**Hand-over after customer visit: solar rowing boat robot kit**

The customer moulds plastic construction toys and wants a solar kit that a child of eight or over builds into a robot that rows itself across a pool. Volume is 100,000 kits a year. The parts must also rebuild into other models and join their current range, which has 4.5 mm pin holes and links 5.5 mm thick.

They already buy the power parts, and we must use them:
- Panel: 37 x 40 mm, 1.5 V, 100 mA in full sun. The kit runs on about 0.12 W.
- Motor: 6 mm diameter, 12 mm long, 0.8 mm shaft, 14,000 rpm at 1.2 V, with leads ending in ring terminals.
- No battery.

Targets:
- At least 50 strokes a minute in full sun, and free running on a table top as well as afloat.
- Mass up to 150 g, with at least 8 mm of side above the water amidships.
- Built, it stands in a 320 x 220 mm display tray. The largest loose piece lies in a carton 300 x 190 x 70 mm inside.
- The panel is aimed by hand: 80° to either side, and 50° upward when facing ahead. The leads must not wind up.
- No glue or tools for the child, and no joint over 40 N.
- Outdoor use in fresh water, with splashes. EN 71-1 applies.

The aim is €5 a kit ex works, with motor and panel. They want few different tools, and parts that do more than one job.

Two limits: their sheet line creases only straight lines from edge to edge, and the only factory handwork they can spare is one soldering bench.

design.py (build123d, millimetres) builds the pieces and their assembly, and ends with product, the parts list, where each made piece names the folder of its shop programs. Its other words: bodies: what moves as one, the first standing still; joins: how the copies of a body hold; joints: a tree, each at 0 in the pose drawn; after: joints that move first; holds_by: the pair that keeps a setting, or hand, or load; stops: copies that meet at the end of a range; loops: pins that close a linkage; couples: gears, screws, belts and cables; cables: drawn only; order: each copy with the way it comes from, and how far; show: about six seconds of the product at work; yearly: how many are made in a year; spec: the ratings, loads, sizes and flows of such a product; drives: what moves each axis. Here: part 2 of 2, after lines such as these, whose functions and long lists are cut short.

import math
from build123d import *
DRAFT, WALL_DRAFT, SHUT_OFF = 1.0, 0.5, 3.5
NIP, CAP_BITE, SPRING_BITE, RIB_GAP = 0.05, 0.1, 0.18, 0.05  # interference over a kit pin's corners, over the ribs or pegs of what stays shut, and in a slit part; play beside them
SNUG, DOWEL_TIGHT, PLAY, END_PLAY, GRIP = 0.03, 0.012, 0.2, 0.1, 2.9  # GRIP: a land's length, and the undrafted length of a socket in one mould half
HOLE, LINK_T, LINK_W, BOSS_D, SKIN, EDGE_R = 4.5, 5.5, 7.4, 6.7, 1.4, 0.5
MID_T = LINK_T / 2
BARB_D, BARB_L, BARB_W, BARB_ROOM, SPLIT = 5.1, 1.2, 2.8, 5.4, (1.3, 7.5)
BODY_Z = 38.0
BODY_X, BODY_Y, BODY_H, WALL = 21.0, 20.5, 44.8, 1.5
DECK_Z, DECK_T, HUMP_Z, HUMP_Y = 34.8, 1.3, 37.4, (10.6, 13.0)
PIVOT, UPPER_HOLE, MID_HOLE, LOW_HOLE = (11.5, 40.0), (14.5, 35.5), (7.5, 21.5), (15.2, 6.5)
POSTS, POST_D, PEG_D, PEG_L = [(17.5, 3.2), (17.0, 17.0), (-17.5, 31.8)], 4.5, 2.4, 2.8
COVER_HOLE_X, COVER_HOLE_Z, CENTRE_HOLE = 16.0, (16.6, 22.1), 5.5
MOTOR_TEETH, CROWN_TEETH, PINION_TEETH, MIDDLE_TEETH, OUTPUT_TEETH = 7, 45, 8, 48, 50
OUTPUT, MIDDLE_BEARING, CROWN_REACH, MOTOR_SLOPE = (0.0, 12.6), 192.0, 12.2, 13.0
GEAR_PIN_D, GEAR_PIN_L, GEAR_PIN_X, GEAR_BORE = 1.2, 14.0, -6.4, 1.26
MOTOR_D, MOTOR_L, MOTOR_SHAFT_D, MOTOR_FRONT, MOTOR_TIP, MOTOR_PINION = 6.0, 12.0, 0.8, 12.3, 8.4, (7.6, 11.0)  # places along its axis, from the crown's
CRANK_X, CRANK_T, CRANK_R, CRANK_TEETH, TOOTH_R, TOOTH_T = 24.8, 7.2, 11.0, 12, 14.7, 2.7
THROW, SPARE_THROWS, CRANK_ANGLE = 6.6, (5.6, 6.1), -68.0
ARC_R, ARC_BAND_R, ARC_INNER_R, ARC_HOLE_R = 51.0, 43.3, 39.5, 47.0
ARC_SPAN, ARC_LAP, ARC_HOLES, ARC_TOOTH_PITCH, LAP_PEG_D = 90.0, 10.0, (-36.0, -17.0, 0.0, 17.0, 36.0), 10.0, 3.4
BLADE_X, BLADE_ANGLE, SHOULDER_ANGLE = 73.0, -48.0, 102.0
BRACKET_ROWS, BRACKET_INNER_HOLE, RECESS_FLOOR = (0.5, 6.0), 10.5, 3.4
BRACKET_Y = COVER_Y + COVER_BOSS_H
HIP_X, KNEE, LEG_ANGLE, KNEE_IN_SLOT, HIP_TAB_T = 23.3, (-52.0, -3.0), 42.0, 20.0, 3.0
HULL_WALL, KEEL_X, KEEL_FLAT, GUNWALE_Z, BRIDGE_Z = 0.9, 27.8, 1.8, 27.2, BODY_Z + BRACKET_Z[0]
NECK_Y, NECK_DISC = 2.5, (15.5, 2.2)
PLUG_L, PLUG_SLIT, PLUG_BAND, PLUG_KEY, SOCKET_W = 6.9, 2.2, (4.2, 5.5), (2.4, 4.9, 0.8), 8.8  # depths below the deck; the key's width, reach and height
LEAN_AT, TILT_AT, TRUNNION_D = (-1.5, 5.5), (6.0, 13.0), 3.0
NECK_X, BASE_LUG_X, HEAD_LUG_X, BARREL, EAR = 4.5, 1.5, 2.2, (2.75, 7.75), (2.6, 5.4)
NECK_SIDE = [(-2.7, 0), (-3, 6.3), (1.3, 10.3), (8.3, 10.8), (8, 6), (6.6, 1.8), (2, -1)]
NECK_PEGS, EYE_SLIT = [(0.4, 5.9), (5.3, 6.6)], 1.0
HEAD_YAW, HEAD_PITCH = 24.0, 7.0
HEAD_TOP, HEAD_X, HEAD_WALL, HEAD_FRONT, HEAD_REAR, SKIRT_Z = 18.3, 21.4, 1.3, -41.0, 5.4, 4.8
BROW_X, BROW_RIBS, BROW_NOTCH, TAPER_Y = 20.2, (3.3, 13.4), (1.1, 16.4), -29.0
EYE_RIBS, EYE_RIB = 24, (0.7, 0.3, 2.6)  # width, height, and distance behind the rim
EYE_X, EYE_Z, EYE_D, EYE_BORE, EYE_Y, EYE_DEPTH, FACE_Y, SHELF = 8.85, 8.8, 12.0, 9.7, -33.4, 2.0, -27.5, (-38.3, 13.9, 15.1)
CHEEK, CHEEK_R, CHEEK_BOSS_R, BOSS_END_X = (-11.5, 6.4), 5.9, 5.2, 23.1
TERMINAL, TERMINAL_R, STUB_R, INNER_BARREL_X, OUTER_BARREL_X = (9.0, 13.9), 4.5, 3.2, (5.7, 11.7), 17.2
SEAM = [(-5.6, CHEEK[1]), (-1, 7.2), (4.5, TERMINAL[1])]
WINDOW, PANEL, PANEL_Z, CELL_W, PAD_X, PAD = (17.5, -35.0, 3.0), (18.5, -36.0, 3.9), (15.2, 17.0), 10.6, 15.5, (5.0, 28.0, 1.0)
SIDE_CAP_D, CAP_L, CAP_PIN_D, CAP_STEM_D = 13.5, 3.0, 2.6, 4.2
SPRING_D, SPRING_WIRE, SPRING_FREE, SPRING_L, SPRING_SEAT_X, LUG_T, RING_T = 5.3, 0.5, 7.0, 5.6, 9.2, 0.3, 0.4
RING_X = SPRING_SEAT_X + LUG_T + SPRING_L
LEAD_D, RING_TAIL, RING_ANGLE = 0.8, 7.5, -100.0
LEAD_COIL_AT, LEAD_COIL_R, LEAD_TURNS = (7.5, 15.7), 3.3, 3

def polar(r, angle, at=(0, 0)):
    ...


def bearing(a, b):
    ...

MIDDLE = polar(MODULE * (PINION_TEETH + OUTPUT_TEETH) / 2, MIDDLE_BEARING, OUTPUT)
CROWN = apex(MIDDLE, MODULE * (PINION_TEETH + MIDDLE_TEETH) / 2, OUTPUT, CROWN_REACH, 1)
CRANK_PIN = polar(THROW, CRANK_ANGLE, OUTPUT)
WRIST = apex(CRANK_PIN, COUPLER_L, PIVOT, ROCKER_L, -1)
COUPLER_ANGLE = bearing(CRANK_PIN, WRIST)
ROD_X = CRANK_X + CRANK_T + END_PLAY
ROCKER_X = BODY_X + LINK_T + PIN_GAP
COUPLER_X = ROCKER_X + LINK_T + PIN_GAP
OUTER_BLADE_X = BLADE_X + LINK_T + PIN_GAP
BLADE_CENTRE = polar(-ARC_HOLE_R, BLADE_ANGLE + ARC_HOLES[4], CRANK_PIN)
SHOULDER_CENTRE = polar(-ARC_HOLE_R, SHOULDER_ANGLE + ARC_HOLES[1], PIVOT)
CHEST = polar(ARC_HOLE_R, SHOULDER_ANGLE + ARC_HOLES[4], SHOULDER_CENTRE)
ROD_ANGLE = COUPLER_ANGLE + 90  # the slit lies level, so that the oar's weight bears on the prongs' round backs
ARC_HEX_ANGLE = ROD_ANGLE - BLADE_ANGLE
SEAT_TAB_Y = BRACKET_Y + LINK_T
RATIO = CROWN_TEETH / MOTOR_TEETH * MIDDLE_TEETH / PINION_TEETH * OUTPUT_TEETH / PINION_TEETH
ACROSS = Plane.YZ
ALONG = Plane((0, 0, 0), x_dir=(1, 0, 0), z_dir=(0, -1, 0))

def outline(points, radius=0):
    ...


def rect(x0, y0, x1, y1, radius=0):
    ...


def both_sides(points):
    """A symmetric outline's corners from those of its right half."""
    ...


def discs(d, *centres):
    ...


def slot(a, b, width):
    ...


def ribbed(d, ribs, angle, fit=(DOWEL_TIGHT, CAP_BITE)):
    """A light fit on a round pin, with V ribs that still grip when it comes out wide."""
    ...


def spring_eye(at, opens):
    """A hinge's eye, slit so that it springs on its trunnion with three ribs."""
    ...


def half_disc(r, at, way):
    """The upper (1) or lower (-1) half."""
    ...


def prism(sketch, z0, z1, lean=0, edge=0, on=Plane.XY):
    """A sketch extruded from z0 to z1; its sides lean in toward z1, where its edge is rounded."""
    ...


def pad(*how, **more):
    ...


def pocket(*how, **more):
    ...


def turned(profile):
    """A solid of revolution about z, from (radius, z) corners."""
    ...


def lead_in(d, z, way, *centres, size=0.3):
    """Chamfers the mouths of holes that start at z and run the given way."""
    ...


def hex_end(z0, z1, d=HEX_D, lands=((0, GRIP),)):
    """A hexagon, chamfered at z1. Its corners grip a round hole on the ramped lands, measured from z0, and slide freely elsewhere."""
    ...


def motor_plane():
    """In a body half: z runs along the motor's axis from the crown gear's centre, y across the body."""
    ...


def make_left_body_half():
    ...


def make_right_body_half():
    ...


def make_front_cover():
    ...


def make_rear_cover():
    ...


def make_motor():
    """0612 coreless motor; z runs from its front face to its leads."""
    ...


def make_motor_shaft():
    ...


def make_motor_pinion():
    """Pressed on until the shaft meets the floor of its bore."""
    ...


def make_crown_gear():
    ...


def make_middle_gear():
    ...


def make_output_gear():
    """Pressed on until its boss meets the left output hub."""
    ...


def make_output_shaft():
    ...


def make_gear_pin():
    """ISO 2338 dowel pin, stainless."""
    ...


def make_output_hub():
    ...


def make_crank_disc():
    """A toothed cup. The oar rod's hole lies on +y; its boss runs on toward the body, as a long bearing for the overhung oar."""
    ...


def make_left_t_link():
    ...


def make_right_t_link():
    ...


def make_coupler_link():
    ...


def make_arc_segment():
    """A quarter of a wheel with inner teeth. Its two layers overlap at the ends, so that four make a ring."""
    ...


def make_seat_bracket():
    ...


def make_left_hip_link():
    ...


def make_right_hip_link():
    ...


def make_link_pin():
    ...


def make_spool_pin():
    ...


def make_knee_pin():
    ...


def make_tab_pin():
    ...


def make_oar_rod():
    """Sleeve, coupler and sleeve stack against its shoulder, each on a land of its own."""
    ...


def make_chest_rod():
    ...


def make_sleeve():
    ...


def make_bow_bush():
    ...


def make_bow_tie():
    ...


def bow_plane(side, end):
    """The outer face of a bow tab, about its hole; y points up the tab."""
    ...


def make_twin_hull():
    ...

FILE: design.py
# Neck

def make_neck_base():
    """Its split plug snaps into the deck, or into either cover's centre hole; the prongs spring against the socket and hold the swivel."""
    disc_r, disc_h, plug_r, (key_w, key_r, key_h) = NECK_DISC[0] / 2, NECK_DISC[1], CENTRE_HOLE / 2 - RIB_GAP, PLUG_KEY
    band_r, barb_r, (upper, lower), y = (CENTRE_HOLE + SPRING_BITE) / 2, (CENTRE_HOLE + BARB_D - HOLE) / 2, PLUG_BAND, LEAN_AT[0]
    prong = [(0, 0.5 - upper), (plug_r, 0.5 - upper), (band_r, -upper), (band_r, -lower), (barb_r, -lower - 0.3), (barb_r, -lower - 0.5), (plug_r - 0.2, -PLUG_L), (0, -PLUG_L)]
    with BuildPart() as base:
        add(turned([(0, -PLUG_L), (plug_r - 0.4, -PLUG_L), (plug_r, 0.8 - PLUG_L), (plug_r, 0), (disc_r, 0.15), (disc_r, 0.6), (disc_r - 1.6, disc_h - 0.1), (0, disc_h)]))
        add(turned(prong) & prism(rect(-BARB_W / 2, -disc_r, BARB_W / 2, disc_r), -PLUG_L, 0))
        pad(rect(-key_w / 2, -key_r, key_w / 2, 0), 0.2, -key_h)
        pocket(slot((0, -PLUG_SLIT / 2), (0, -2 * PLUG_L), PLUG_SLIT), -disc_r, disc_r, on=ACROSS)
        pad(discs(6, LEAN_AT) + outline([(y - 3, LEAN_AT[1]), (y - 3.2, 1), (y + 4.2, 1), (y + 2.9, LEAN_AT[1])]), -BASE_LUG_X, BASE_LUG_X, on=ACROSS)
        pad(outline(both_sides([(BASE_LUG_X + 0.7, disc_h - 0.3), (BASE_LUG_X, disc_h + 0.4)])), 3 - y, -3.6 - y, on=ALONG)
        for s in (1, -1):
            pad(discs(TRUNNION_D, LEAN_AT), 0, s * (NECK_X - 0.3), edge=0.3, on=ACROSS)
    return base.part


def neck_half(s):
    """Lies on its seam, with the lean hinge at the origin."""
    seam, ear = s * (HEAD_LUG_X + END_PLAY), discs(2 * EAR[0], TILT_AT) + outline([(TILT_AT[0] - 2.2, TILT_AT[1]), (TILT_AT[0] - 3, 9), (TILT_AT[0] + 2, 9), (TILT_AT[0] + 2.2, TILT_AT[1])])
    with BuildPart() as half:
        pad(outline(NECK_SIDE, 0.8), seam, 0, DRAFT)
        pad(outline(NECK_SIDE, 0.8), seam, s * NECK_X, DRAFT, 0.3)
        pad(ear, seam, s * NECK_X)
        pad(discs(2 * EAR[0], TILT_AT), s * NECK_X, s * EAR[1], edge=0.3)
        pocket(discs(2 * EAR[0] + 0.6, TILT_AT), 0, seam)
        pad(discs(2 * BARREL[0]), seam, 0)
        pad(discs(2 * BARREL[0]), seam, s * BARREL[1], DRAFT, 0.3)
        pocket(discs(6.6) + outline([(-5, 0), (-5, -4), (8, -4), (5.2, 1.5), (2.3, 2.3)]), 0, s * (BASE_LUG_X + END_PLAY))
        # Armour plate and mock piston
        pad(outline([(-1.4, 3.8), (-1.4, 5.8), (2.2, 8.8), (3.8, 8.8), (3.2, 3.8)], 0.4), s * NECK_X, s * (NECK_X + 0.4))
        pad(slot((5.3, 2.9), (6.3, 7.6), 1.6), s * NECK_X, s * (NECK_X + 0.6), edge=0.5)
        pocket(discs(TRUNNION_D + 0.4) - rect(-3, -0.45, 3, 0.45), s * BARREL[1], s * (NECK_X + 1.6))
        for at, opens, depth in (((0, 0), -90, NECK_X + 0.3), (TILT_AT, 90, EAR[1])):
            pocket(spring_eye(at, opens), 0, s * depth)
        # Each half has a peg, and a socket for the other's
        peg, socket = NECK_PEGS[::s]
        with Locations(peg):
            hex_end(0, -s * PEG_L, PEG_D)
        pocket(discs(PEG_D - CAP_BITE, socket), 0, s * (PEG_L + 0.2))
        lead_in(PEG_D - CAP_BITE, 0, s, socket, size=0.2)
    return half.part


def make_left_neck_half():
    return neck_half(1)


def make_right_neck_half():
    return neck_half(-1)


# Head

def head_plan(inset, front, rear):
    x = BROW_X + (HEAD_X - BROW_X) * (front - HEAD_FRONT) / (TAPER_Y - HEAD_FRONT)
    return outline(both_sides([(x - inset, front), (HEAD_X - inset, TAPER_Y), (HEAD_X - inset, rear)]))


def skirt_edge():
    """The frame's lower edge, from the brow to the terminals."""
    return [(HEAD_FRONT - 1, 15.6), (HEAD_FRONT + 1.2, 15.3), (-30.5, 13), (-29.3, SKIRT_Z), (CHEEK[0] - CHEEK_R - 0.2, SKIRT_Z), (CHEEK[0] - CHEEK_R, CHEEK[1]), *SEAM]


def terminal_barrels(way):
    """The upper or lower halves of the barrels that hold the springs, and of the bosses for the caps."""
    inner, outer = INNER_BARREL_X
    y, z = TERMINAL
    keep = prism(rect(-2 * HEAD_X, 0, 2 * HEAD_X, 2 * y), z, z + way * 2 * TERMINAL_R)
    ring = [(0, inner), (TERMINAL_R - 1, inner), (TERMINAL_R, inner + 1), (TERMINAL_R, inner + 2.6), (TERMINAL_R - 0.5, inner + 3), (TERMINAL_R, inner + 3.4), (TERMINAL_R, outer - 0.08), (0, outer)]
    end = [(0, OUTER_BARREL_X), (TERMINAL_R, OUTER_BARREL_X + 0.08), (TERMINAL_R, HEAD_X - 0.3), (STUB_R, HEAD_X - 0.2), (STUB_R, BOSS_END_X - 0.3), (STUB_R - 0.3, BOSS_END_X), (0, BOSS_END_X)]
    cheek = [(0, HEAD_X - 1), (CHEEK_BOSS_R, HEAD_X - 1), (CHEEK_BOSS_R, BOSS_END_X - 0.4), (CHEEK_BOSS_R - 0.3, BOSS_END_X - 0.1), (0, BOSS_END_X)]
    for s in (1, -1):
        for profile in (ring, end):
            add((Plane((0, y, z), z_dir=(s, 0, 0)) * turned(profile)) & keep)
        add((Plane((0, *CHEEK), z_dir=(s, 0, 0)) * turned(cheek)) & prism(rect(-2 * HEAD_X, -2 * HEAD_X, 2 * HEAD_X, 0), CHEEK[1], CHEEK[1] + way * 2 * CHEEK_R))
    pad(rect(-inner - 1, HEAD_REAR - 0.5, inner + 1, y + TERMINAL_R + 0.05), z, z + way * HEAD_WALL)
    for s in (1, -1):
        pocket(discs(SPRING_D + 2 * PLAY, TERMINAL), s * SPRING_SEAT_X, s * OUTER_BARREL_X, on=ACROSS)
        pocket(discs(CAP_STEM_D + PLAY, TERMINAL), s * outer, s * BOSS_END_X, on=ACROSS)


def frame_room():
    return prism(head_plan(HEAD_WALL, HEAD_FRONT + 2.4, HEAD_REAR - 1.1), SKIRT_Z, PANEL_Z[1], DRAFT)


def make_head_frame():
    with BuildPart() as frame:
        pad(head_plan(0, HEAD_FRONT, HEAD_REAR + 0.2), SKIRT_Z, HEAD_TOP, DRAFT, 0.4)
        pocket(outline([*skirt_edge(), (2 * HEAD_REAR, TERMINAL[1]), (2 * HEAD_REAR, 0), (HEAD_FRONT - 1, 0)]), -2 * HEAD_X, 2 * HEAD_X, on=ACROSS)
        terminal_barrels(1)
        add(frame_room(), mode=Mode.SUBTRACT)
        pocket(rect(-WINDOW[0], WINDOW[1], WINDOW[0], WINDOW[2], 1), PANEL_Z[1], HEAD_TOP)
        ribs = sorted([-BROW_X + 0.8, *(s * x for x in BROW_RIBS for s in (1, -1)), BROW_X - 0.8])
        for a, b in zip(ribs, ribs[1:]):
            pocket(rect(a + 0.6, HEAD_FRONT - 1, b - 0.6, HEAD_FRONT + 1.4), TERMINAL[1], HEAD_TOP - 1.1)
            pocket(rect((a + b - BROW_NOTCH[0]) / 2, HEAD_FRONT, (a + b + BROW_NOTCH[0]) / 2, HEAD_FRONT + 3), TERMINAL[1], BROW_NOTCH[1])
        for s in (1, -1):
            pocket(rect(s * SPRING_SEAT_X, 0, s * (SPRING_SEAT_X + 1.2), TERMINAL[0]), SKIRT_Z, PANEL_Z[0] + 0.3)
    return frame.part


def base_room():
    """The hollow of the head base, with two ribs for the panel's pads."""
    floor, x, top = SKIRT_Z + HEAD_WALL, HEAD_X - 2 * HEAD_WALL - 0.2, SHELF[2] + 1
    profile = outline([(FACE_Y + 1.3, top), (FACE_Y + 1.5, floor), (CHEEK[0], floor), (CHEEK[0], 5), (1.4, 5.3), (4.1, 8.4), (4.3, top)]) + half_disc(CHEEK_R - HEAD_WALL, CHEEK, -1)
    eye_r = EYE_D / 2 - HEAD_WALL
    with BuildPart() as room:
        pad(profile, -x, x, on=ACROSS)
        for s in (1, -1):
            eye = half_disc(eye_r, (s * EYE_X, EYE_Z), -1) + outline([(s * EYE_X + u, z) for u, z in both_sides([(eye_r, EYE_Z), (eye_r + 0.15, top)])])
            pad(eye, -CHEEK[0], -EYE_Y - EYE_DEPTH - 1.2, on=ALONG)
        add(prism(rect(-x, EYE_Y + EYE_DEPTH + 1.2, x, 2 * HEAD_REAR), top, 0, WALL_DRAFT), mode=Mode.INTERSECT)
        for s in (1, -1):
            pocket(rect(s * PAD_X - 0.75, EYE_Y, s * PAD_X + 0.75, 2 * HEAD_REAR), 0, PANEL_Z[0] - PAD[2], WALL_DRAFT)
    return room.part


def trunnion_windows():
    r, x = TRUNNION_D / 2 + 0.8, EAR[1] + 0.7
    return (prism(rect(-x, -r, x, r), 2 * SKIRT_Z, 0, SHUT_OFF) - prism(rect(-HEAD_LUG_X, -x, HEAD_LUG_X, x), 0, 2 * SKIRT_Z)).solids()


def eye_ribs():
    width, height = EYE_RIB[:2]
    with BuildSketch() as s:
        Circle(EYE_D / 2 - 0.2)
        with PolarLocations(EYE_D / 2, EYE_RIBS, 180 / EYE_RIBS):
            Rectangle(2 * height, width)
    return s.sketch


def make_head_base():
    inside, (y, z) = HEAD_X - HEAD_WALL - 0.25, TERMINAL
    with BuildPart() as base:
        pad(half_disc(CHEEK_R, CHEEK, -1) + outline([(CHEEK[0], CHEEK[1]), (CHEEK[0], 3.7), (2, 4), (y - 2.9, z - 4.6), (y - 2.7, z), *SEAM[::-1]]), -HEAD_X, HEAD_X, on=ACROSS)
        add(prism(rect(-HEAD_X + 0.1, FACE_Y, HEAD_X - 0.1, 2 * y), z, 0, DRAFT), mode=Mode.INTERSECT)
        pad(rect(-inside, FACE_Y, inside, CHEEK[0] - 2), SKIRT_Z, SHELF[2], DRAFT)
        shelf = outline([(SHELF[0], SHELF[1]), (FACE_Y + 1, SHELF[1] - 0.25), (FACE_Y + 1, SHELF[2]), (SHELF[0], SHELF[2])])
        add(prism(shelf, -HEAD_X, HEAD_X, on=ACROSS) & prism(head_plan(HEAD_X - inside + 0.2, SHELF[0], 0), SKIRT_Z, HEAD_TOP))
        for s in (1, -1):
            eye = Plane((s * EYE_X, EYE_Y, EYE_Z), x_dir=(1, 0, 0), z_dir=(0, 1, 0))
            add(eye * turned([(0, 0), (EYE_D / 2 - 0.3, 0), (EYE_D / 2 - 0.1, 0.2), (EYE_D / 2, FACE_Y - EYE_Y), (EYE_D / 2, CHEEK[0] - EYE_Y - 3), (0, CHEEK[0] - EYE_Y - 3)]))
            pad(eye_ribs(), FACE_Y - EYE_Y + 0.4, EYE_RIB[2], on=eye)
            add(eye * turned([(0, -1), (EYE_BORE / 2, -1), (EYE_BORE / 2 - 0.05, EYE_DEPTH), (EYE_BORE / 2 - 1, EYE_DEPTH), (EYE_BORE / 2 - 1.3, EYE_DEPTH - 0.5), (0, EYE_DEPTH - 0.8)]), mode=Mode.SUBTRACT)
        terminal_barrels(-1)
        add(base_room(), mode=Mode.SUBTRACT)
        add(trunnion_windows(), mode=Mode.SUBTRACT)
        pad(half_disc(2.5, (0, 0), -1) + outline(both_sides([(2.5, 0), (2.7, 5)])), -HEAD_LUG_X, HEAD_LUG_X, on=ACROSS)
        for s in (1, -1):
            pad(discs(TRUNNION_D), 0, s * (EAR[1] - 0.3), edge=0.3, on=ACROSS)
    return base.part


def make_side_cap():
    with BuildPart() as cap:
        pad(discs(SIDE_CAP_D), 0, CAP_L, DRAFT, 0.6)
        pocket(ribbed(2 * CHEEK_BOSS_R, 4, 45), 0, BOSS_END_X - HEAD_X)
        pocket(discs(SIDE_CAP_D - 4.2), CAP_L, CAP_L - 0.3)
    return cap.part


def terminal_cap(slots):
    """Its pointed pin picks up the ring terminal, and its stem presses that onto the spring; the slots tell the poles apart."""
    depth, shoulder, tip = BOSS_END_X - HEAD_X, RING_X + RING_T - HEAD_X, SPRING_SEAT_X + 1.5 - HEAD_X
    with BuildPart() as cap:
        pad(discs(2 * TERMINAL_R), 0, CAP_L + 0.2, DRAFT, 0.9)
        pocket(ribbed(2 * STUB_R, 4, 25), 0, depth)
        pad(discs(CAP_STEM_D), depth, shoulder, WALL_DRAFT)
        add(turned([(0, shoulder), (CAP_PIN_D / 2, shoulder), (CAP_PIN_D / 2 - 0.05, tip + 1.5), (0.4, tip), (0, tip)]))
        with PolarLocations(0, slots, angular_range=180):
            pocket(rect(-TERMINAL_R, -0.55, TERMINAL_R, 0.55), CAP_L + 0.2, CAP_L - 0.4)
    return cap.part


def make_plus_cap():
    return terminal_cap(2)


def make_minus_cap():
    return terminal_cap(1)


def make_solar_panel():
    with BuildPart() as board:
        pad(rect(-PANEL[0], PANEL[1], PANEL[0], PANEL[2], 0.8), *PANEL_Z)
    return board.part


def make_solar_cell():
    with BuildPart() as cell:
        pad(rect(-CELL_W / 2, WINDOW[1] + 1, CELL_W / 2, WINDOW[2] - 0.5), 0, 0.9, edge=0.3)
    return cell.part


def make_panel_lug():
    """A tinned tag under the panel's rear edge. Its eye backs on the barrel's floor, and the spring's closed end turn is soldered flat on it."""
    with BuildPart() as lug:
        pad(discs(SPRING_D, TERMINAL) + rect(PANEL[2] - 4, TERMINAL[1] + 0.1, TERMINAL[0], PANEL_Z[0]) - discs(CAP_PIN_D + PLAY, TERMINAL), -LUG_T / 2, LUG_T / 2)
        pad(rect(PANEL[2] - 4, PANEL_Z[0] - LUG_T, PANEL[2] - 0.2, PANEL_Z[0]), -1.2, 1.2)
    return lug.part


def make_foam_pad():
    with BuildPart() as foam:
        pad(rect(-PAD[0] / 2, -PAD[1] / 2, PAD[0] / 2, PAD[1] / 2, 0.5), 0, PAD[2])
    return foam.part


def make_contact_spring():
    with BuildPart() as spring:
        pad(discs(SPRING_D) - discs(SPRING_D - 2 * SPRING_WIRE), 0, SPRING_L)
    return spring.part


def make_ring_terminal():
    with BuildPart() as ring:
        pad(discs(SPRING_D + 0.1) + rect(0, -0.8, RING_TAIL - 1, 0.8) - discs(CAP_PIN_D + PLAY), 0, RING_T)
        pad(discs(1.6, (0, 0.8)), TERMINAL_R + 0.3, RING_TAIL, on=ACROSS)
    return ring.part


# Places

def world(x, at):
    return [x, at[0], BODY_Z + at[1]]


def beside(s, x, at, angle=0):
    """On the left (1) or right (-1) side: z points outward from x, and the piece is turned by angle as seen from the left."""
    return Plane(world(s * x, at), x_dir=(0, s, 0), z_dir=(s, 0, 0)).location * Rot(0, 0, s * angle)


def inward(s, x, at, angle=0):
    return beside(-s, -x, at, angle)


def endwise(end, y, x=0, z=0):
    """On the front (-1) or rear (1): z points outward from y."""
    return Plane((x, end * y, BODY_Z + z), x_dir=(-end, 0, 0), z_dir=(0, end, 0)).location


def meshed(angle, at, teeth, other_at, other_teeth):
    """The angle at which a gear stands in mesh with one that stands at angle."""
    line = bearing(at, other_at)
    return line + 180 - 180 / other_teeth - (angle - line) * teeth / other_teeth


SIDES = (1, -1)
MIDDLE_ANGLE = meshed(CRANK_ANGLE - 90, OUTPUT, OUTPUT_TEETH, MIDDLE, PINION_TEETH)
CROWN_ANGLE = meshed(MIDDLE_ANGLE, MIDDLE, MIDDLE_TEETH, CROWN, PINION_TEETH)
ROTOR_ANGLE = -90 + (CROWN_ANGLE - MOTOR_SLOPE + 180 / CROWN_TEETH) * CROWN_TEETH / MOTOR_TEETH
MOTOR = beside(1, 0, (0, 0)) * motor_plane().location
NECK = Pos(0, NECK_Y, BODY_Z + DECK_Z) * Rot(0, 0, HEAD_YAW)
LEAN = NECK * Pos(0, *LEAN_AT)
HEAD = LEAN * Pos(0, *TILT_AT) * Rot(-HEAD_PITCH, 0, 0)
LEG_PIVOT = polar(-KNEE_IN_SLOT, LEG_ANGLE, KNEE)
ROCKER_ANGLE = bearing(PIVOT, WRIST) + 90
BOWS = [bow_plane(s, end).location for end in (-1, 1) for s in SIDES]
BLADE_PINS = [polar(ARC_HOLE_R, BLADE_ANGLE + a, BLADE_CENTRE) for a in (ARC_HOLES[1], ARC_HOLES[3])]


def on_head(s, x, at, angle=0):
    return HEAD * Plane((s * x, *at), x_dir=(0, 1, 0), z_dir=(s, 0, 0)).location * Rot(0, 0, s * angle)


RINGS = [on_head(s, RING_X, TERMINAL, RING_ANGLE) for s in SIDES]

if __name__ == "__main__":
    left_t, right_t, arc, sleeve, link_pin, spool_pin = make_left_t_link(), make_right_t_link(), make_arc_segment(), make_sleeve(), make_link_pin(), make_spool_pin()
    hub, crank, rod, coupler, bracket, tie = make_output_hub(), make_crank_disc(), make_oar_rod(), make_coupler_link(), make_seat_bracket(), make_bow_tie()
    assembly = Compound(children=[
        make_twin_hull(),  # Twin hull-1
        *[place * tie for place in BOWS],  # Bow tie
        beside(1, 0, (0, 0)) * make_left_body_half(),  # Left body half-1
        beside(1, 0, (0, 0)) * make_right_body_half(),  # Right body half-1
        endwise(-1, BODY_Y) * make_front_cover(),  # Front cover-1
        endwise(1, BODY_Y) * make_rear_cover(),  # Rear cover-1
        MOTOR * Pos(0, 0, MOTOR_FRONT) * make_motor(),  # Motor-1
        MOTOR * Pos(0, 0, MOTOR_FRONT) * make_motor_shaft(),  # Motor shaft-1
        MOTOR * Pos(0, 0, MOTOR_PINION[0]) * Rot(0, 0, ROTOR_ANGLE) * make_motor_pinion(),  # Motor pinion-1
        *[beside(1, GEAR_PIN_X, at) * make_gear_pin() for at in (CROWN, MIDDLE)],  # Gear pin
        beside(1, 0, CROWN, CROWN_ANGLE) * make_crown_gear(),  # Crown gear-1
        beside(1, 0, MIDDLE, MIDDLE_ANGLE) * make_middle_gear(),  # Middle gear-1
        beside(1, 0, OUTPUT, CRANK_ANGLE - 90) * make_output_gear(),  # Output gear-1
        beside(1, 0, OUTPUT, CRANK_ANGLE - 90) * make_output_shaft(),  # Output shaft-1
        *[beside(s, 0, OUTPUT, CRANK_ANGLE - 90) * hub for s in SIDES],  # Output hub
        *[beside(s, CRANK_X, OUTPUT, CRANK_ANGLE - 90) * crank for s in SIDES],  # Crank disc
        NECK * make_neck_base(),  # Neck base-1
        LEAN * ACROSS.location * make_left_neck_half(),  # Left neck half-1
        LEAN * ACROSS.location * make_right_neck_half(),  # Right neck half-1
        HEAD * make_head_base(),  # Head base-1
        HEAD * make_head_frame(),  # Head frame-1
        *[HEAD * Pos(s * PAD_X, CHEEK[0], PANEL_Z[0] - PAD[2]) * make_foam_pad() for s in SIDES],  # Foam pad
        HEAD * make_solar_panel(),  # Solar panel-1
        *[HEAD * Pos(k * (CELL_W + 0.7), 0, PANEL_Z[1]) * make_solar_cell() for k in (1, 0, -1)],  # Solar cell
        *[on_head(1, s * (SPRING_SEAT_X + LUG_T / 2), (0, 0)) * make_panel_lug() for s in SIDES],  # Panel lug
        *[on_head(s, RING_X - SPRING_L, TERMINAL) * make_contact_spring() for s in SIDES],  # Contact spring
        *[place * make_ring_terminal() for place in RINGS],  # Ring terminal
        *[on_head(s, HEAD_X, CHEEK) * make_side_cap() for s in SIDES],  # Side cap
        on_head(1, HEAD_X, TERMINAL, -50) * make_plus_cap(),  # Plus cap-1
        on_head(-1, HEAD_X, TERMINAL) * make_minus_cap(),  # Minus cap-1
        *[endwise(end, BRACKET_Y) * bracket for end in (-1, 1)],  # Seat bracket
        *[endwise(end, BRACKET_Y, s * COVER_HOLE_X, COVER_HOLE_Z[0]) * spool_pin for end in (-1, 1) for s in SIDES],  # Spool pin
        *[endwise(-1, BRACKET_Y + RECESS_FLOOR + HIP_TAB_T, s * COVER_HOLE_X, BRACKET_ROWS[1]) * spool_pin for s in SIDES],  # Spool pin
        *[endwise(end, SEAT_TAB_Y + HULL_WALL, 0, BRACKET_ROWS[1]) * make_tab_pin() for end in (-1, 1)],  # Tab pin
        beside(1, HIP_X, KNEE) * make_left_hip_link(),  # Left hip link-1
        beside(-1, HIP_X, KNEE) * make_right_hip_link(),  # Right hip link-1
        *[beside(s, HIP_X + LINK_T, KNEE, LEG_ANGLE) * make_knee_pin() for s in SIDES],  # Knee pin
        beside(1, ROCKER_X, PIVOT, ROCKER_ANGLE) * left_t,  # Left T link-1
        beside(-1, ROCKER_X, PIVOT, ROCKER_ANGLE) * right_t,  # Right T link-1
        beside(1, HIP_X + LINK_T, LEG_PIVOT, LEG_ANGLE - 180) * left_t,  # Left T link-2
        beside(-1, HIP_X + LINK_T, LEG_PIVOT, LEG_ANGLE - 180) * right_t,  # Right T link-2
        *[beside(s, BODY_X, SHOULDER_CENTRE, SHOULDER_ANGLE - 90) * arc for s in SIDES],  # Arc segment
        *[beside(s, x, BLADE_CENTRE, BLADE_ANGLE - 90) * arc for s in SIDES for x in (BLADE_X, OUTER_BLADE_X)],  # Arc segment
        beside(1, 0, CHEST, SHOULDER_ANGLE + ARC_HEX_ANGLE) * make_chest_rod(),  # Chest rod-1
        *[beside(s, ROD_X, CRANK_PIN, ROD_ANGLE) * rod for s in SIDES],  # Oar rod
        *[beside(s, COUPLER_X, CRANK_PIN, COUPLER_ANGLE - 90) * coupler for s in SIDES],  # Coupler link
        *[beside(s, BODY_X + LINK_T, PIVOT, 30) * link_pin for s in SIDES],  # Link pin
        *[inward(s, COUPLER_X, WRIST) * link_pin for s in SIDES],  # Link pin
        *[inward(s, OUTER_BLADE_X, at) * link_pin for s in SIDES for at in BLADE_PINS],  # Link pin
        *[place * sleeve for s in SIDES for place in (inward(s, COUPLER_X, CRANK_PIN, COUPLER_ANGLE), beside(s, COUPLER_X + LINK_T, CRANK_PIN, COUPLER_ANGLE))],  # Sleeve
        *[place * Pos(0, 0, -HULL_WALL) * Rot(0, 180, 0) * make_bow_bush() for place in BOWS],  # Bow bush
    ])


# The product

GREY, BLACK, BLUE, AMBER = "#b4b6ba plastic", "#1b1b1d plastic", "#6cc8ee plastic", "#e06a00 clear plastic"


def made(finish, *names, material="ABS"):
    return {name: {"folder": name.lower().replace(" ", "_"), "material": material, "finish": finish} for name in names}


MOTOR_NAME = "coreless brushed DC motor 0612, 1.2 V 14000 rpm 0.1 W"
PANEL_NAME = "solar panel, three silicon cells, 1.5 V 100 mA, 37 x 40 with solder lugs"
X, OUTWARD = [1, 0, 0], {1: [1, 0, 0], -1: [-1, 0, 0]}
HANDS = {1: ("Left", 1), -1: ("Right", 2)}


def copies(name, *numbers):
    return [f"{name}-{n}" for n in numbers]


def point(place, x=0, y=0, z=0):
    return [round(v, 3) for v in (place * Pos(x, y, z)).position]


def way(place, x=0, y=0, z=0):
    return [round(v, 5) for v in (place * Pos(x, y, z)).position - place.position]


def put(names, origin=None, travel=0):
    return {"put": names if isinstance(names, list) else [names], **({"from": origin, "travel": travel} if origin else {})}


def oar(s):
    """The oar's rod, coupler, wrist pin, inner and outer sleeve, inner and outer blade, and two blade pins."""
    n = HANDS[s][1]
    return [f"Oar rod-{n}", f"Coupler link-{n}", f"Link pin-{2 + n}", *copies("Sleeve", 2 * n - 1, 2 * n), *copies("Arc segment", 2 * n + 1, 2 * n + 2), *copies("Link pin", 2 * n + 3, 2 * n + 4)]


def side_joins(s):
    hand, n = HANDS[s]
    rod, coupler, wrist, inner_sleeve, outer_sleeve, inner_blade, outer_blade, *pins = oar(s)
    half, hip, shoulder = f"{hand} body half-1", f"{hand} hip link-1", f"Arc segment-{n}"
    pressed = [(half, "Front cover-1"), (half, "Rear cover-1"), (f"Output hub-{n}", "Output shaft-1"), (f"Crank disc-{n}", f"Output hub-{n}"),
               (f"Spool pin-{n}", "Front cover-1"), (f"Spool pin-{2 + n}", "Rear cover-1"), (f"Spool pin-{4 + n}", "Seat bracket-1"), (f"Spool pin-{4 + n}", hip),
               (f"Knee pin-{n}", hip), (f"Knee pin-{n}", f"{hand} T link-2"), (f"Link pin-{n}", half), (f"Link pin-{n}", shoulder), ("Chest rod-1", shoulder),
               (f"Tab pin-{n}", f"Seat bracket-{n}"), (f"Tab pin-{n}", "Twin hull-1"), (f"Gear pin-{n}", "Right body half-1"), ("Motor-1", half),
               (rod, coupler), (rod, inner_sleeve), (rod, outer_sleeve), (rod, inner_blade), (wrist, coupler), *((pin, outer_blade) for pin in pins),
               *((cap, piece) for cap in (f"Side cap-{n}", "Plus cap-1" if s > 0 else "Minus cap-1") for piece in ("Head base-1", "Head frame-1"))]
    snapped = [(f"Spool pin-{n}", "Seat bracket-1"), (f"Spool pin-{2 + n}", "Seat bracket-2"), *((pin, inner_blade) for pin in pins)]
    snapped += [(f"Link pin-{n}", f"{hand} T link-1"), (wrist, f"{hand} T link-1"), (rod, f"Crank disc-{n}"), ("Neck base-1", half)]
    return [*([*pair, "press"] for pair in pressed), *([*pair, "snap"] for pair in snapped),
            [f"Foam pad-{n}", "Head base-1", "glue"], [f"Foam pad-{n}", "Solar panel-1", "glue"], [f"Contact spring-{n}", f"Panel lug-{n}", "solder"]]


def side_joints(s):
    hand = HANDS[s][0].lower()
    return [{"name": f"{hand} oar", "type": "hinge", "on": "crank", "moves": f"{hand} oar", "at": world(s * ROD_X, CRANK_PIN), "axis": X},
            {"name": f"{hand} rocker", "type": "hinge", "on": "boat", "moves": f"{hand} rocker", "at": world(s * (ROCKER_X + MID_T), PIVOT), "axis": X}]


def side_steps(s):
    hand, n = HANDS[s]
    rod, coupler, wrist, inner_sleeve, outer_sleeve, inner_blade, outer_blade, *pins = oar(s)
    out, back = OUTWARD[s], OUTWARD[-s]
    return [put(f"{hand} hip link-1", [0, -1, 0], 10), put(f"Spool pin-{4 + n}", [0, -1, 0], 10), put(f"{hand} T link-2", out, 10), put(f"Knee pin-{n}", out, 15),
            put(f"Crank disc-{n}", out, 10), put(f"{hand} T link-1", out, 10),
            {"group": f"{hand} oar", "steps": [put(rod), put(inner_sleeve, out, 45), put(coupler, out, 35), put(outer_sleeve, out, 30), put(wrist, back, 15),
                                               put(inner_blade, out, 10), put(pins, out, 10), put(outer_blade, out, 15)]},
            put(f"@{hand} oar", out, 15)]

def lead(s, colour):
    """From the motor through the notch that pinches it, round a coil of slack behind the neck, and up to the head."""
    tail = point(MOTOR, 0, s * LEAD_D / 2, MOTOR_FRONT + MOTOR_L)
    ring = RINGS[HANDS[s][1] - 1]
    coil = []
    for k in range(4 * LEAD_TURNS - 1):
        (x, y), (dx, dy) = polar(LEAD_COIL_R, 90 - 90 * k, LEAD_COIL_AT), polar(1, -90 * k)
        coil.append(["boat", world(s * x, (y, HUMP_Z + 2 + k * LEAD_D / 2)), [round(s * dx), round(dy), 0.1]])
    return {"d": LEAD_D, "finish": colour, "through": [
        ["boat", tail, way(MOTOR, z=1)], ["boat", world(s * LEAD_D / 2, (BODY_Y - 0.9, HUMP_Z - 1)), [0, 0, 1]], *coil,
        ["boat", world(s * 2.5, (LEAD_COIL_AT[1] - 3.5, BODY_H + 2)), [s * 0.1, 0.3, 1]], ["head", point(HEAD, s * (RING_X - 0.5), TERMINAL[0] - 1.5, 0), way(HEAD, s, 0.2, 1)],
        ["head", point(ring, RING_TAIL, 0, 0.8), way(ring, x=-1)]]}


UP, HEAD_UP, HEAD_LEFT = [0, 0, 1], way(HEAD, z=1), way(HEAD, x=1)
HEAD_RIGHT = way(HEAD, x=-1)
SWIVEL_RANGE, LEAN_RANGE, TILT_RANGE, FACING_AHEAD = [-90 - HEAD_YAW, 90 - HEAD_YAW], [-43, 45], [-30, 64], {"neck swivel": -HEAD_YAW}
PANEL_PARTS = ["Solar panel-1", *copies("Solar cell", 1, 2, 3), *copies("Panel lug", 1, 2)]

product = {
    "name": "Solar rowing boat robot, toy kit",
    "yearly": 100000,
    "pieces": {
        **made(GREY, "Left body half", "Right body half", "Left neck half", "Right neck half", "Head frame", "Side cap", "Plus cap", "Minus cap", "Seat bracket",
               "Left hip link", "Right hip link", "Left T link", "Right T link", "Coupler link", "Bow tie"),
        **made(BLACK, "Crank disc", "Neck base", "Head base", "Arc segment"),
        **made(BLUE, "Link pin", "Spool pin", "Knee pin", "Tab pin", "Oar rod", "Chest rod", "Sleeve", "Bow bush"),
        **made(AMBER, "Front cover", "Rear cover"),
        **made("#f4f4f7 plastic", "Twin hull", material="PP"),
        **made("white plastic", "Motor pinion", "Output gear", material="acetal (POM)"),
        **made(BLACK, "Output hub", material="acetal (POM)"),
        **made("#ee5a22 plastic", "Crown gear", material="acetal (POM)"),
        **made("#b5d44a plastic", "Middle gear", material="acetal (POM)"),
        **made("stainless steel", "Output shaft", material="stainless steel 304"),
        **made("white foam", "Foam pad", material="foam"),
        **made("nickel", "Contact spring", material="spring steel"),
        "Gear pin": {"bought": "ISO2338 1.2x14", "material": "stainless steel 304", "finish": "stainless steel"},
        "Motor": {"bought": MOTOR_NAME, "finish": "nickel", "material": "steel", "grams": 1.4},
        "Motor shaft": {"bought": MOTOR_NAME, "finish": "steel", "material": "steel", "grams": 0.05},
        "Solar panel": {"bought": PANEL_NAME, "finish": "black plastic", "material": "FR4", "grams": 4.2},
        "Solar cell": {"bought": PANEL_NAME, "finish": "#173a78 plastic", "material": "glass", "grams": 0.5},
        "Panel lug": {"bought": PANEL_NAME, "finish": "tin", "material": "copper", "grams": 0.03},
        "Ring terminal": {"bought": "crimp ring terminal M2.5, tinned brass", "finish": "tin", "material": "brass", "grams": 0.1},
    },
    "bodies": {
        "boat": ["Twin hull-1"],
        "crank": ["Output shaft-1", "Output gear-1", *copies("Output hub", 1, 2), *copies("Crank disc", 1, 2)],
        "middle gear": ["Middle gear-1"],
        "crown gear": ["Crown gear-1"],
        "rotor": ["Motor shaft-1", "Motor pinion-1"],
        "left oar": oar(1), "right oar": oar(-1),
        "left rocker": ["Left T link-1"], "right rocker": ["Right T link-1"],
        "neck base": ["Neck base-1"],
        "neck": ["Left neck half-1", "Right neck half-1"],
        "head": ["Head base-1", "Head frame-1", *PANEL_PARTS, "Plus cap-1", "Minus cap-1", *(c for name in ("Foam pad", "Contact spring", "Ring terminal", "Side cap") for c in copies(name, 1, 2))],
    },
    "joins": [
        ["Left body half-1", "Right body half-1", "press"], ["Left neck half-1", "Right neck half-1", "press"],
        ["Motor pinion-1", "Motor shaft-1", "press"], ["Output gear-1", "Output shaft-1", "press"],
        *side_joins(1), *side_joins(-1), *([cell, "Solar panel-1", "glue"] for cell in copies("Solar cell", 1, 2, 3)),
        *([f"Bow tie-{n}", other, "press"] for n in (1, 2, 3, 4) for other in ("Twin hull-1", f"Bow bush-{n}")),
    ],
    "joints": [
        {"name": "crank", "type": "hinge", "on": "boat", "moves": "crank", "at": world(0, OUTPUT), "axis": X},
        {"name": "middle gear", "type": "hinge", "on": "boat", "moves": "middle gear", "at": world(0, MIDDLE), "axis": X},
        {"name": "crown gear", "type": "hinge", "on": "boat", "moves": "crown gear", "at": world(0, CROWN), "axis": X},
        {"name": "rotor", "type": "hinge", "on": "boat", "moves": "rotor", "at": point(MOTOR, z=MOTOR_FRONT), "axis": way(MOTOR, z=1)},
        *side_joints(1), *side_joints(-1),
        {"name": "neck swivel", "type": "hinge", "on": "boat", "moves": "neck base", "at": point(NECK), "axis": UP, "range": SWIVEL_RANGE, "holds_by": ["Neck base-1", "Right body half-1"]},
        {"name": "neck lean", "type": "hinge", "on": "neck base", "moves": "neck", "at": point(LEAN), "axis": HEAD_RIGHT, "range": LEAN_RANGE, "after": FACING_AHEAD, "holds_by": ["Neck base-1", "Left neck half-1"]},
        {"name": "head tilt", "type": "hinge", "on": "neck", "moves": "head", "at": point(HEAD), "axis": HEAD_RIGHT, "range": TILT_RANGE, "after": FACING_AHEAD, "holds_by": ["Head base-1", "Left neck half-1"]},
    ],
    "stops": [{"joint": joint, "at": at, "between": pair} for joint, at, pair in (
        ("neck swivel", SWIVEL_RANGE[0], ["Neck base-1", "Right body half-1"]), ("neck swivel", SWIVEL_RANGE[1], ["Neck base-1", "Left body half-1"]),
        ("neck lean", LEAN_RANGE[0], ["Head base-1", "Front cover-1"]), ("neck lean", LEAN_RANGE[1], ["Left neck half-1", "Neck base-1"]),
        ("head tilt", TILT_RANGE[0], ["Head base-1", "Front cover-1"]), ("head tilt", TILT_RANGE[1], ["Head base-1", "Rear cover-1"]))],
    "loops": [{"between": [f"{hand} oar", f"{hand} rocker"], "at": world(s * (ROCKER_X + MID_T), WRIST), "axis": X} for s, hand in ((1, "left"), (-1, "right"))],
    "couples": [
        {"follows": "middle gear", "drive": "crank", "ratio": -OUTPUT_TEETH / PINION_TEETH, "between": ["Middle gear-1", "Output gear-1"]},
        {"follows": "crown gear", "drive": "middle gear", "ratio": -MIDDLE_TEETH / PINION_TEETH, "between": ["Crown gear-1", "Middle gear-1"]},
        {"follows": "rotor", "drive": "crown gear", "ratio": CROWN_TEETH / MOTOR_TEETH, "between": ["Motor pinion-1", "Crown gear-1"]},
    ],
    # Estimated from the panel's current: 0.75 mN m an ampere over 15 mA idle, at 85 mA running and 100 mA stalled, through meshes that pass 73%.
    # Lifting both oars asks 6.9 mN m (68 mA) when their pins rub with a friction of 0.3, and 8.2 mN m with 0.4.
    "drives": [{"joint": "crank", "by": ["Motor-1", "Motor shaft-1"], "rated": 0.009, "peak": 0.011, "speed": round(14000 * 6 / RATIO)}],
    # One rail: the panel gives 1.5 V and 100 mA in full sun, straight to the motor, with no driver or switch; shade stops it.
    # Plus: left lug, spring, ring terminal, red lead, motor. Minus: black lead, right ring terminal, spring, lug.
    "cables": [lead(1, "red plastic"), lead(-1, "black plastic")],
    "order": [
        put("Right body half-1"), put(copies("Gear pin", 1, 2), X, 10), put("Output hub-2", X, 30), put("Crown gear-1", X, 15), put("Middle gear-1", X, 15),
        {"group": "motor", "steps": [put(["Motor-1", "Motor shaft-1"]), put("Motor pinion-1", way(MOTOR, z=-1), 6)]}, put("@motor", X, 15),
        {"group": "output", "steps": [put("Output shaft-1"), put("Output hub-1", X, 10), put("Output gear-1", OUTWARD[-1], 25)]}, put("@output", X, 25),
        put("Left body half-1", X, 35), put("Front cover-1", [0, -1, 0], 6), put("Rear cover-1", [0, 1, 0], 6),
        {"group": "head", "steps": [
            {"group": "panel", "steps": [put(PANEL_PARTS), put("Contact spring-1", HEAD_LEFT, 8), put("Contact spring-2", HEAD_RIGHT, 8)]},
            put("Head base-1"), put(copies("Foam pad", 1, 2), HEAD_UP, 5), put("@panel", HEAD_UP, 8), put("Head frame-1", HEAD_UP, 16),
            put("Side cap-1", HEAD_LEFT, 8), put("Side cap-2", HEAD_RIGHT, 8),
            put("Right neck half-1", HEAD_RIGHT, 30), put("Neck base-1", HEAD_LEFT, 20), put("Left neck half-1", HEAD_LEFT, 30)]},
        put("@head", UP, 20),
        put(copies("Ring terminal", 1, 2), way(HEAD, y=1), 10), put("Plus cap-1", HEAD_LEFT, 18), put("Minus cap-1", HEAD_RIGHT, 18),
        put(copies("Spool pin", 1, 2), [0, -1, 0], 8), put(copies("Spool pin", 3, 4), [0, 1, 0], 8), put(copies("Seat bracket", 1, 2), [0, 0, -1], 12),
        put("Arc segment-2", OUTWARD[-1], 8), put("Link pin-2", OUTWARD[-1], 14), put("Chest rod-1", X, 8), put("Arc segment-1", X, 8), put("Link pin-1", X, 14),
        *side_steps(1), *side_steps(-1),
        {"group": "hull", "steps": [put("Twin hull-1"), *(step for n, place in enumerate(BOWS, 1) for step in (put(f"Bow bush-{n}", way(place, y=-1), 15), put(f"Bow tie-{n}", way(place, z=1), 14)))]},
        put("@hull", [0, 0, -1], 40), put("Tab pin-1", [0, -1, 0], 10), put("Tab pin-2", [0, 1, 0], 10),
    ],
    "show": [{"move": FACING_AHEAD, "seconds": 0.5}, {"move": {"neck lean": -20, "head tilt": 50}, "seconds": 0.8}, {"move": {"crank": 1440}, "seconds": 4.2, "steady": True},
             {"move": {"neck lean": 0, "head tilt": 0}, "seconds": 0.6}, {"move": {"neck swivel": 0}, "seconds": 0.4}],
    "spec": {"grams": 135, "volts": 1.5, "watts": 0.12, "use": "toy, outdoor, wet", "rpm": 14000},
}
